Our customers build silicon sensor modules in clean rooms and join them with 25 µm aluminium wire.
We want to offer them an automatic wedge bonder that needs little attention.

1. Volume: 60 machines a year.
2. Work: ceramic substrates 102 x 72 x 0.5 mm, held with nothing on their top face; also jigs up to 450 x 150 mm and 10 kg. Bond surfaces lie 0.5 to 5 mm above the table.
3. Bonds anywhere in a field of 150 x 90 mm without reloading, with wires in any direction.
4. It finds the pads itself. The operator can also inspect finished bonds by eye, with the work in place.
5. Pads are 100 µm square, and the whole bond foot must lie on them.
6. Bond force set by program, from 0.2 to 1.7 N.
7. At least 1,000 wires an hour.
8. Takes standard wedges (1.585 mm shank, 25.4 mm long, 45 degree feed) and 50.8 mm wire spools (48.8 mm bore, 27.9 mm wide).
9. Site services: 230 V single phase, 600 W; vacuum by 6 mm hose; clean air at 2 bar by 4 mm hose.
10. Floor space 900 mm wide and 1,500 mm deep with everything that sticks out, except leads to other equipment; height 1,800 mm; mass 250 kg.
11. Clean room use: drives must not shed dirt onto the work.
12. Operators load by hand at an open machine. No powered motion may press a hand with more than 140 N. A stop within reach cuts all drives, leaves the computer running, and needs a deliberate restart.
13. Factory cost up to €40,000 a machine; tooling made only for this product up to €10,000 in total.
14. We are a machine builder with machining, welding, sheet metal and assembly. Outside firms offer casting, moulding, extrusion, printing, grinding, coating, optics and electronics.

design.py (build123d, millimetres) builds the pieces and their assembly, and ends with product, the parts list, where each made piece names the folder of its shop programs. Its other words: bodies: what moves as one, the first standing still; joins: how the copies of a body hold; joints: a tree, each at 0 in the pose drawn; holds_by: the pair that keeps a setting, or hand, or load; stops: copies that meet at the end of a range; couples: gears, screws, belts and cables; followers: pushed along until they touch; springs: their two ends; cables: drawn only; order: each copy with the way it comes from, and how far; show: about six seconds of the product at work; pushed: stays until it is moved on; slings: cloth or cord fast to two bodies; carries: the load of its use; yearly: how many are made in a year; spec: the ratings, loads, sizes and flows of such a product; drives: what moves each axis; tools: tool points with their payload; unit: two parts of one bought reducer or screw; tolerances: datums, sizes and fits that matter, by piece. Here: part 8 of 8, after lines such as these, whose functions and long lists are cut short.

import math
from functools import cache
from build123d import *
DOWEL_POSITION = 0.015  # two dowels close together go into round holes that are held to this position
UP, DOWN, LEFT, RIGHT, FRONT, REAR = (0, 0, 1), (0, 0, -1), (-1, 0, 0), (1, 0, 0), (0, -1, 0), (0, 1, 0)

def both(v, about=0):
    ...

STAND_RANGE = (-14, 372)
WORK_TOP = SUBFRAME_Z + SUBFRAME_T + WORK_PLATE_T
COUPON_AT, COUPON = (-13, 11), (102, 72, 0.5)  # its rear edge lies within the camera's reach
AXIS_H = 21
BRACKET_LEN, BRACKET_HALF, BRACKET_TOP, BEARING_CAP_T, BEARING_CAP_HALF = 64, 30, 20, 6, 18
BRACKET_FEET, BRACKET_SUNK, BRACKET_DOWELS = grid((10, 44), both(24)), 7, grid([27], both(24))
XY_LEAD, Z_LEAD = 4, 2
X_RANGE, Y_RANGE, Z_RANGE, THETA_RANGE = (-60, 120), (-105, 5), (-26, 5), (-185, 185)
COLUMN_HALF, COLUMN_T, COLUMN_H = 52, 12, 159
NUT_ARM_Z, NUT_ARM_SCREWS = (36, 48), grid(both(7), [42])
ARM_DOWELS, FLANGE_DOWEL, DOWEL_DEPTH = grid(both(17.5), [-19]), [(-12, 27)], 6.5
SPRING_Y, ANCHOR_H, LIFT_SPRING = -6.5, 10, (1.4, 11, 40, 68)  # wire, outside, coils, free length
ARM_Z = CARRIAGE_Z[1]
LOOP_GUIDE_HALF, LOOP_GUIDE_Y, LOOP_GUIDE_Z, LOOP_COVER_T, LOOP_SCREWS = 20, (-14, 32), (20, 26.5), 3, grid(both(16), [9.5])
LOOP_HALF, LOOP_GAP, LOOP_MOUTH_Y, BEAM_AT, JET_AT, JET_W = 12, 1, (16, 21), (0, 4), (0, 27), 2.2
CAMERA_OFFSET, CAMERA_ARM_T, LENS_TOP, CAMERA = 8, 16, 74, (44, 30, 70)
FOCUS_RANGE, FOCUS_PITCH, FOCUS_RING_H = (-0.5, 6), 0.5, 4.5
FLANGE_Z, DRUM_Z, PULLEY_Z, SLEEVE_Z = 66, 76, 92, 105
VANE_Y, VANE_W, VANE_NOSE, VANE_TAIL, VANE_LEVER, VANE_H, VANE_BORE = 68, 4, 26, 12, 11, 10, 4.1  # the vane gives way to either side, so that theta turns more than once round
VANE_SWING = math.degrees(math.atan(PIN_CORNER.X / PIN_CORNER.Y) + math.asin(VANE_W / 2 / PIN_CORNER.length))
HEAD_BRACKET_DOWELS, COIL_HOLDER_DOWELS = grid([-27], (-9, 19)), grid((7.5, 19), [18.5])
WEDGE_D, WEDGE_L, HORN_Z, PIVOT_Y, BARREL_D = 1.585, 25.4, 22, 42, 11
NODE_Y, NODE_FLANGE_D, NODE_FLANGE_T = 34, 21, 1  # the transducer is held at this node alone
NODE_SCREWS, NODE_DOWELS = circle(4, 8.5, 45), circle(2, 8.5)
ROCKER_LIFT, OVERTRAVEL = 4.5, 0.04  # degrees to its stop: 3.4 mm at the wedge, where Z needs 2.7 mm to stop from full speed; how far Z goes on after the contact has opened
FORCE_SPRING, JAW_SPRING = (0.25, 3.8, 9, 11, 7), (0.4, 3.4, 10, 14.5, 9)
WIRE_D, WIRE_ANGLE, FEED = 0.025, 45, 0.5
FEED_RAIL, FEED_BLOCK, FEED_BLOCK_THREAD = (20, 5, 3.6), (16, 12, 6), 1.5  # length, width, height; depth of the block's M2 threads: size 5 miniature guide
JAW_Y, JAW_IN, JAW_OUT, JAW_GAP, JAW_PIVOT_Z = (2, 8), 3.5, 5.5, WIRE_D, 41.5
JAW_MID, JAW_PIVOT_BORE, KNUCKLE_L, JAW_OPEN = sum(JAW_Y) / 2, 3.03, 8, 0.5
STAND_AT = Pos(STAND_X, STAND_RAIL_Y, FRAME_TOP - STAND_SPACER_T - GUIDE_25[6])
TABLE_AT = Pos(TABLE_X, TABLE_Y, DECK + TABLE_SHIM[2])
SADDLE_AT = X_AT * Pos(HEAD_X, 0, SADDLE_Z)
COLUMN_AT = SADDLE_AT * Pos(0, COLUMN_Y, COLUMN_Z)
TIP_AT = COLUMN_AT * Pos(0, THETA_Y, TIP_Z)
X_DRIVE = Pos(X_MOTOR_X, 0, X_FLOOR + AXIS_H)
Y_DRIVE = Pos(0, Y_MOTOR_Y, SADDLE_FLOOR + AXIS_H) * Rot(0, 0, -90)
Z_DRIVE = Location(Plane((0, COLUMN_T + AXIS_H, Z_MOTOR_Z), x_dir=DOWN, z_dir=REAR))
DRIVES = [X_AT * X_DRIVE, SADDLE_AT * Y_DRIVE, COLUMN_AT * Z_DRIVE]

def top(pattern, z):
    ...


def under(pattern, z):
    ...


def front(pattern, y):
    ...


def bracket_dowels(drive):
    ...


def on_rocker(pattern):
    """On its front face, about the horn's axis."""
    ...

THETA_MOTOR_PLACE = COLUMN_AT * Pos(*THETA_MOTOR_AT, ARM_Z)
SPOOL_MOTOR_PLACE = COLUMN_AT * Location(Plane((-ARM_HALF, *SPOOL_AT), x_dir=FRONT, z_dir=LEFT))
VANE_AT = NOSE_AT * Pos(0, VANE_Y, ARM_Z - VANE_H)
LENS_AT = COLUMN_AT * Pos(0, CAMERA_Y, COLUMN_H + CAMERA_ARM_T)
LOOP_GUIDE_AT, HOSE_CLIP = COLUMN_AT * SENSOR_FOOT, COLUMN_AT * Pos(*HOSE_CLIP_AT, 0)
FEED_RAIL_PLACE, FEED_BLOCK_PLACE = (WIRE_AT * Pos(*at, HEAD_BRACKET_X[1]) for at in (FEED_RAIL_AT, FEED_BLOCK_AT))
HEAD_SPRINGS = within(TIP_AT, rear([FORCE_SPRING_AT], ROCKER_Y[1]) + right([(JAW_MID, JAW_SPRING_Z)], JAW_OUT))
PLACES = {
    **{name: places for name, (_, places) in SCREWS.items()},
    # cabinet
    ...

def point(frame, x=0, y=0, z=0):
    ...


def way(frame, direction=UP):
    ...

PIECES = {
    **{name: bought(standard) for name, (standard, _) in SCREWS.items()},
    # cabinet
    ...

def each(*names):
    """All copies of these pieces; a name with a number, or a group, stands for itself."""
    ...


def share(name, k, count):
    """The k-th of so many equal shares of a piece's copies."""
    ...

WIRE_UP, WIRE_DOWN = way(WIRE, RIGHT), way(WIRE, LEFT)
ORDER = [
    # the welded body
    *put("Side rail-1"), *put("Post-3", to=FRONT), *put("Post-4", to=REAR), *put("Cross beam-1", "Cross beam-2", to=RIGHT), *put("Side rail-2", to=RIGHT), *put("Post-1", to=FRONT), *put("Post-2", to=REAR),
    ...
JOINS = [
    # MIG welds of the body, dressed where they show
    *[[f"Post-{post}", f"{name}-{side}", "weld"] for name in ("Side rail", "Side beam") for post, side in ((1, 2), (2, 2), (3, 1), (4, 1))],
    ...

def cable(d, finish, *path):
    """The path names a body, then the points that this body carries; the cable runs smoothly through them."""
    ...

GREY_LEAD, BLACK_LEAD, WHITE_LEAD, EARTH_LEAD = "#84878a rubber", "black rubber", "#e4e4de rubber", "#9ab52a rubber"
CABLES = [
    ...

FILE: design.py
    cable(8, GREY_LEAD, "frame", (12, -26.5, 1427), (11, -36, 1427), (-4, -75, 1386), (-7, -90, 1323), "slide", (41, -75, 1196), (27, -110, 1156), (22, -180, 1150), (62, -268, 1139),
          "carriage", (84, -411, 1153), (47, -461, 1146), (25, -457, 1127), (16, -443, 1108)),
    # vacuum hoses: from the inlet to the regulator, and on to the work plate
    cable(6, "clear", "frame", (-250, 270, 197.5), (-250, 255, 197.5), (-265, 120, 380), (-285, -80, 730), (-298, -116, 825), (-311, -126, 862), (-311, -126, 900), (-298, -128, 958), (-268, -162, 982), (-268, -174, 982)),
    cable(6, "clear", "frame", (29, -534, 964), (29, -548, 964), (52, -575, 959), (84, -562, 940), (104, -525, 922), (112, -470, 905), (60, -425, 892), (-120, -420, 890), (-262, -390, 900), (-268, -290, 965), (-261, -254, 977), (-261, -244, 977)),
    # leads to the host computer and to the line's stop circuit
    cable(6, "#a8987a rubber", "frame", (297, -34, 1028), (299, -40, 1018), (332, -55, 946), (366, -50, 880), (380, -30, 780), (400, 37, 680), (470, 101, 612), (560, 40, 645)),
    cable(5, GREY_LEAD, "frame", (230, -428, 922), (230, -422, 922), (210, -385, 915), (215, -335, 905), (258, -312, 900), (310, -295, 890), (362, -300, 886), (384, -250, 830), (385, -130, 643), (410, 10, 498), (460, 165, 412), (560, 120, 490)),
]

TIP = point(TIP_AT)
TO_WORK = TABLE_AT.position.Z + WORK_TOP + COUPON[2] - TIP[2]  # 1.5 mm short of the lower buffer
YIELD, SKID = math.degrees(OVERTRAVEL / PIVOT_Y), OVERTRAVEL * HORN_Z / PIVOT_Y
LIFT = {"z": TO_WORK + 3}


def pressed(at, theta, share):
    """The rocker yields by the overtravel, and the table follows the wedge's arc, so that its foot stands still on the pad."""
    turn = math.radians(theta)
    return {"x": round(at[0] - share * SKID * math.sin(turn), 3), "y": round(at[1] + share * SKID * math.cos(turn), 3), "z": TO_WORK - share * OVERTRAVEL, "rocker": round(share * YIELD, 4)}


def bond_wire(first, second, tear, theta, spool, seconds):
    """Turn into line, pay out slack and feed a tail, bond, open the clamp and draw it back, loop, bond, shut the clamp and tear."""
    return [({**dict(zip("xy", first)), "theta": theta, "feed": FEED, "spool": spool}, seconds), (pressed(first, theta, 0), 0.35), (pressed(first, theta, 1), 0.1),
            ({**pressed(first, theta, 0), "jaw": JAW_OPEN}, 0.1), ({**LIFT, "feed": 0}, 0.15), (dict(zip("xy", second)), 0.2),
            (pressed(second, theta, 0), 0.15), (pressed(second, theta, 1), 0.1), ({**pressed(second, theta, 0), "jaw": 0}, 0.1), (dict(zip("xy", tear)), 0.1), ({"z": 0}, 0.35)]

def dowel_holes(seats):
    return {"features": [{"at": point(place, z=-0.7), "size": "H7", "position": DOWEL_POSITION} for place in seats]}


product = {
    "name": "Automatic fine-wire wedge bonder",
    "yearly": 60,
    "pieces": {name: dict(entry, folder=name.lower().replace(" ", "_")) if "bought" not in entry else entry for name, entry in PIECES.items()},
    "bodies": {
        "frame": ["Base plate-1"],
        "saddle": each(*share("Drive bracket", 1, 3), *share("Bracket screw", 1, 3), *share("Bearing cap", 1, 3), *share("Bearing cap screw", 1, 3), *share("Fixed bearing outer", 1, 3),
            *share("Table motor", 1, 2), *share("Motor screw", 1, 3), "X ball nut", *share("Nut bracket", 0, 2), *share("Ball nut screw", 0, 2), *share("Nut bracket screw", 0, 2),
            *share("End bearing outer", 1, 2), *share("Limit switch", 2, 6), *share("Limit switch", 3, 6), *share("Switch screw", 2, 6), *share("Switch screw", 3, 6), "X block",
            "X block screw", "Saddle", "Bellows plate", "Bellows screw", "Y rail", "Y rail screw", "Y bearing plate", "Y motor plate", "Y plate screw", "Front buffer", "Rear buffer",
            "Front bellows", "Rear bellows", "Duct post", "Duct cover", "Duct screw", *share("Bracket dowel", 1, 4), "Flat cable clamp-2", "Flat cable clamp-3", *share("Flat clamp screw", 1, 4),
            *share("Flat clamp screw", 2, 4), "Lead clip-2", "Clip screw-2"),
        "slide": each(*share("Drive bracket", 2, 3), *share("Bracket screw", 2, 3), *share("Bearing cap", 2, 3), *share("Bearing cap screw", 2, 3), *share("Fixed bearing outer", 2, 3),
            "Z motor", *share("Motor screw", 2, 3), "Y ball nut", *share("Nut bracket", 1, 2), *share("Ball nut screw", 1, 2), *share("Nut bracket screw", 1, 2),
            *share("Limit switch", 4, 6), *share("Switch screw", 4, 6), "Y block", "Y block screw", "Y slide", "Column foot", "Column dowel", "Column foot screw", "Column face",
            "Column web", "Web screw", "Column screw", "Z rail", "Z rail screw", "Lower buffer", "Upper buffer", *share("Spring anchor", 1, 2), "Lift spring", "Camera arm",
            "Camera arm screw", *share("Bracket dowel", 3, 4), "Lens screw", "Lamp post", "Lamp post screw", "Slide skirt", "Hose clip", "Clip screw-6", "Head cover", "Head cover side", "Cover screw", "Link plate",
            "Link plate screw", "Link socket", "Link socket screw", "Link plug", *share("Bracket dowel", 2, 4), "Loop arm", "Loop arm screw", "Flat cable clamp-4", *share("Flat clamp screw", 3, 4)),
        "carriage": each("Z ball nut", *share("Limit switch", 5, 6), *share("Switch screw", 5, 6), "Z block", "Z block screw", "Nut arm", "Z nut screw", "Z carriage", "Nut arm screw", "Z rib",
            "Rib back screw", "Rib top screw", *share("Spring anchor", 0, 2), "Theta housing", "Housing dowel", "Housing screw", "Theta bearing outer", "Outer spacer", "Cap ring",
            "Cap ring screw", "Motor plate", "Motor plate screw", "Theta motor", "Theta motor screw", "Theta motor plug", "Theta belt", "Vane screw", "Vane dowel", "Harness clip-1", "Clip screw-3",
            "Spool motor", "Spool motor screw", "Slack sensor", "Sensor screw", "Tube post", "Tube clip", "Clip screw-5", "Left lamp arm", "Right lamp arm", "Focusing lens",
            "Loop guide", "Loop cover", "Loop guide screw", "Air valve"),
        "optics": each("Lens tube", "Camera", "Camera plug"),
        "focus ring": each("Focus ring"),
        "spool": each("Spool motor shaft", "Spool holder", "Spool hub screw", "Wire spool", "Spool cap", "Spool screw"),
        "vane": each("Stop vane"),
        "theta": each("Theta bearing inner", "Inner spacer", "Theta sleeve", "Sleeve nut", "Stop pin", "Theta pulley", "Drum", "Drum screw", "Head flange", "Flange dowel", "Flange screw",
            "Centring screw", "Tube eye",
            "Head bracket", "Head bracket screw", "Pivot bearing outer", "Coil holder", "Coil holder screw", "Force magnet", "Touchdown contact", "Contact nut", "Force spring",
            "Force magnet screw", "Spring screw nut-1", "Spring screw nut-2", "Force spring screw", "Rocker stop screw", "Solenoid mount", "Mount screw", "Tail screw", "Feed solenoid",
            "Feed rail", "Feed rail screw", "Board spacer", "Head board", "Board screw", "Harness clip-2", "Clip screw-4"),
        "rocker": each("Pivot bearing inner", "Pivot spring", "Pivot screw", "Rocker", "Horn dowel", "Horn screw", "Horn", "Piezo stack", "Bolt sleeve", "Back mass", "Transducer bolt",
            "Wedge", "Wedge screw", "Force coil", "Force coil screw"),
        "clamp": each("Jaw spring", "Spring screw nut-3", "Jaw spring screw", "Feed plunger", "Clamp carrier", "Carrier screw", "Yoke", "Yoke screw", "Fixed jaw", "Jaw screw", "Anvil screw",
            "Feed block", "Feed block screw", "Jaw pivot", "Knuckle spring", "Jaw solenoid"),
        "jaw": each("Moving jaw", "Jaw plunger", "Jaw plunger screw"),
        "x screw": each(*share("Fixed bearing inner", 0, 3), *share("Lock nut", 0, 3), *share("Coupling", 0, 3), *share("Table motor rotor", 0, 2), "X ball screw",
            *share("End bearing inner", 0, 2)),
        "y screw": each(*share("Fixed bearing inner", 1, 3), *share("Lock nut", 1, 3), *share("Coupling", 1, 3), *share("Table motor rotor", 1, 2), "Y ball screw",
            *share("End bearing inner", 1, 2)),
        "z screw": each(*share("Fixed bearing inner", 2, 3), *share("Lock nut", 2, 3), *share("Coupling", 2, 3), "Z motor rotor", "Z ball screw"),
        "theta rotor": each("Theta rotor", "Theta pinion", "Pinion screw"),
        "stand": each("Stand carriage", "Stand foot", "Stand foot screw", "Stand lock screw", "Stand post", "Stand post screw", "Stand collar", "Collar screw", "Stop ring", "Stop ring screw",
            "Stand block", "Clamp knob", "Boom", "Boom screw", "Focus mount", "Microscope", "End cap", "End cap screw"),
    },
    "joins": JOINS,
    "joints": [
        {"name": "x", "type": "slide", "on": "frame", "moves": "saddle", "at": point(SADDLE_AT), "axis": RIGHT, "range": X_RANGE},
        {"name": "y", "type": "slide", "on": "saddle", "moves": "slide", "at": point(COLUMN_AT, 0, 82, -43), "axis": REAR, "range": Y_RANGE},
        {"name": "z", "type": "slide", "on": "slide", "moves": "carriage", "at": point(COLUMN_AT, 0, -6, 66), "axis": UP, "range": Z_RANGE},
        {"name": "theta", "type": "hinge", "on": "carriage", "moves": "theta", "at": point(TIP_AT, 0, 0, 131), "axis": UP, "range": THETA_RANGE},
        {"name": "rocker", "type": "hinge", "on": "theta", "moves": "rocker", "at": point(TIP_AT, -27, PIVOT_Y, HORN_Z), "axis": LEFT, "range": [0, ROCKER_LIFT]},
        {"name": "feed", "type": "slide", "on": "theta", "moves": "clamp", "at": point(FEED_BLOCK_PLACE, 0, 0, FEED_RAIL[2] / 2), "axis": WIRE_DOWN, "range": [0, FEED]},
        {"name": "jaw", "type": "hinge", "on": "clamp", "moves": "jaw", "at": point(TIP_AT, 0, JAW_MID + KNUCKLE_L / 2, JAW_PIVOT_Z), "axis": FRONT, "range": [0, JAW_OPEN]},
        *[{"name": f"{axis} screw", "type": "hinge", "on": body, "moves": f"{axis} screw", "at": point(drive, BRACKET_LEN - 7), "axis": way(drive, RIGHT)} for axis, body, drive in zip("xyz", ("frame", "saddle", "slide"), DRIVES)],
        {"name": "theta rotor", "type": "hinge", "on": "carriage", "moves": "theta rotor", "at": point(THETA_MOTOR_PLACE), "axis": UP},
        {"name": "vane", "type": "hinge", "on": "carriage", "moves": "vane", "at": point(VANE_AT, 0, 0, VANE_H / 2), "axis": UP, "range": both(round(VANE_SWING, 2))},
        {"name": "spool", "type": "hinge", "on": "carriage", "moves": "spool", "at": point(SPOOL_MOTOR_PLACE), "axis": RIGHT},
        {"name": "focus", "type": "slide", "on": "slide", "moves": "optics", "at": point(LENS_AT, 0, 0, -CAMERA_ARM_T / 2), "axis": UP, "range": FOCUS_RANGE, "holds_by": ["Lens screw-1", "Lens tube-1"]},
        {"name": "focus ring", "type": "hinge", "on": "slide", "moves": "focus ring", "at": point(LENS_AT, 0, 0, FOCUS_RING_H / 2), "axis": DOWN, "range": [360 * end / FOCUS_PITCH for end in FOCUS_RANGE]},
        {"name": "stand", "type": "slide", "on": "frame", "moves": "stand", "at": point(STAND_AT, 0, 0, 25), "axis": RIGHT, "range": STAND_RANGE, "holds_by": ["Stand lock screw-1", "Stand rail-1"]},
    ],
    "stops": [
        {"joint": "x", "at": X_RANGE[0], "between": ["X block-1", "Left buffer-1"]}, {"joint": "x", "at": X_RANGE[1], "between": ["X block-3", "Right buffer-1"]},
        {"joint": "y", "at": Y_RANGE[0], "between": ["Y block-1", "Front buffer-1"]}, {"joint": "y", "at": Y_RANGE[1], "between": ["Y block-2", "Rear buffer-1"]},
        {"joint": "z", "at": Z_RANGE[0], "between": ["Nut arm-1", "Lower buffer-1"]}, {"joint": "z", "at": Z_RANGE[1], "between": ["Theta housing-1", "Upper buffer-1"]},
        *[{"joint": "vane", "at": end, "between": ["Stop vane-1", dowel]} for end, dowel in zip(both(round(VANE_SWING, 2)), each("Vane dowel")[::-1])],  # through the vane they stop theta
        {"joint": "rocker", "at": 0, "between": ["Rocker-1", "Touchdown contact-1"]}, {"joint": "rocker", "at": ROCKER_LIFT, "between": ["Rocker-1", "Rocker stop screw-1"]},
        {"joint": "jaw", "at": JAW_OPEN, "between": ["Jaw plunger-1", "Jaw solenoid-1"]},
        {"joint": "feed", "at": 0, "between": ["Clamp carrier-1", "Solenoid mount-1"]}, {"joint": "feed", "at": FEED, "between": ["Feed plunger-1", "Feed solenoid-1"]},
        *[{"joint": "focus", "at": end, "between": ["Lens tube-1", "Lamp post-1"]} for end in FOCUS_RANGE],
        {"joint": "stand", "at": STAND_RANGE[0], "between": ["Stand carriage-1", "Rail stop pad-2"]}, {"joint": "stand", "at": STAND_RANGE[1], "between": ["Stand carriage-1", "Rail stop pad-1"]},
    ],
    "couples": [
        *[{"follows": f"{axis.lower()} screw", "drive": axis.lower(), "ratio": sense * 360 / lead, "between": [f"{axis} ball screw-1", f"{axis} ball nut-1"], "unit": True} for axis, lead, sense in (("X", XY_LEAD, -1), ("Y", XY_LEAD, 1), ("Z", Z_LEAD, 1))],
        {"follows": "theta rotor", "drive": "theta", "between": ["Theta pinion-1", "Theta pulley-1"], "belt": "Theta belt-1"},
        {"follows": "focus", "drive": "focus ring", "ratio": FOCUS_PITCH / 360, "between": ["Lens tube-1", "Focus ring-1"]},
    ],
    "followers": [{"joint": "vane", "between": ["Stop vane-1", "Stop pin-1"], "pushed": True}],
    "drives": [
        # at the cards' current limits: rated with the screws' losses, peak without
        {"joint": "x", "by": ["Table motor-1", "Table motor rotor-1"], "rated": 77, "peak": 85, "speed": 150},
        {"joint": "y", "by": ["Table motor-2", "Table motor rotor-2"], "rated": 77, "peak": 85, "speed": 150},
        {"joint": "z", "by": ["Z motor-1", "Z motor rotor-1"], "rated": 93, "peak": 103, "speed": 100},
        {"joint": "theta", "by": ["Theta motor-1", "Theta rotor-1"], "rated": 0.3, "peak": 0.8, "speed": 720},
        {"joint": "rocker", "by": ["Force magnet-1", "Force coil-1"], "rated": 0.082, "peak": 0.082, "speed": 150},
        {"joint": "feed", "by": ["Feed solenoid-1", "Feed plunger-1"], "rated": 3, "peak": 3, "speed": 50},
        {"joint": "jaw", "by": ["Jaw solenoid-1", "Jaw plunger-1"], "rated": 0.054, "peak": 0.054, "speed": 100},
        {"joint": "spool", "by": ["Spool motor-1", "Spool motor shaft-1"], "rated": 0.03, "peak": 0.06, "speed": 180},
    ],
    "tools": [{"on": "Wedge-1", "at": TIP, "payload_kg": 0.175}],
    "springs": [
        {"copy": "Lift spring-1", "from": ["carriage", point(COLUMN_AT, 0, SPRING_Y, NUT_ARM_Z[1] + ANCHOR_H)], "to": ["slide", point(COLUMN_AT, 0, SPRING_Y, COLUMN_H - ANCHOR_H)]},  # 20 to 54 N: it bears the 31 N head 20 mm over the work
        {"copy": "Force spring-1", "from": ["rocker", point(HEAD_SPRINGS[0])], "to": ["theta", point(HEAD_SPRINGS[0], 0, 0, FORCE_SPRING[4])]},  # 0.15 N at the wedge; the voice coil adds up to 1.95 N
        {"copy": "Jaw spring-1", "from": ["jaw", point(HEAD_SPRINGS[1])], "to": ["clamp", point(HEAD_SPRINGS[1], 0, 0, JAW_SPRING[4])]},  # 0.9 N on the wire
    ],
    # pleated cloth that folds between its two ends; it is drawn at one length
    "slings": [["Left bellows-1", "frame", "saddle"], ["Right bellows-1", "frame", "saddle"], ["Front bellows-1", "saddle", "slide"], ["Rear bellows-1", "saddle", "slide"]],
    "cables": CABLES,
    "order": ORDER,
    "show": [{"move": move, "seconds": seconds} for move, seconds in (
        *bond_wire((20, -15), (14, -15), (13.5, -15), 90, 18, 0.8),
        *bond_wire((106, -60), (110, -64), (110.4, -64.4), -135, 36, 1.3),
        ({"x": 0, "y": 0, "theta": 0, "feed": 0}, 1.1))],
    "tolerances": {name: dowel_holes(seats) for name, seats in {
        "Drive bracket": under(BRACKET_DOWELS, -AXIS_H), "X base": bracket_dowels(X_DRIVE), "Saddle": bracket_dowels(Y_DRIVE), "Column face": bracket_dowels(Z_DRIVE),
        "Z carriage": top(ARM_DOWELS, ARM_Z), "Theta housing": under(ARM_DOWELS, ARM_Z),
        "Head flange": under(HEAD_BRACKET_DOWELS + COIL_HOLDER_DOWELS, FLANGE_Z), "Head bracket": top(HEAD_BRACKET_DOWELS, FLANGE_Z), "Coil holder": top(COIL_HOLDER_DOWELS, FLANGE_Z),
        "Rocker": on_rocker(NODE_DOWELS), "Horn": front(NODE_DOWELS, NODE_Y - NODE_FLANGE_T / 2)}.items()},
    "carries": [{"on": ["Work plate-1"], "newtons": 100}],
    "spec": {"grams": 220000, "volts": 230, "watts": 600,
             "flows": [{"of": "air", "bar": 2, "in": point(PLACES["Air inlet"][0]), "out": point(LOOP_GUIDE_AT, 0, LOOP_MOUTH_Y[1] + 1, LOOP_GUIDE_Z[1] - LOOP_GAP / 2), "bore": LOOP_GAP}]},
}
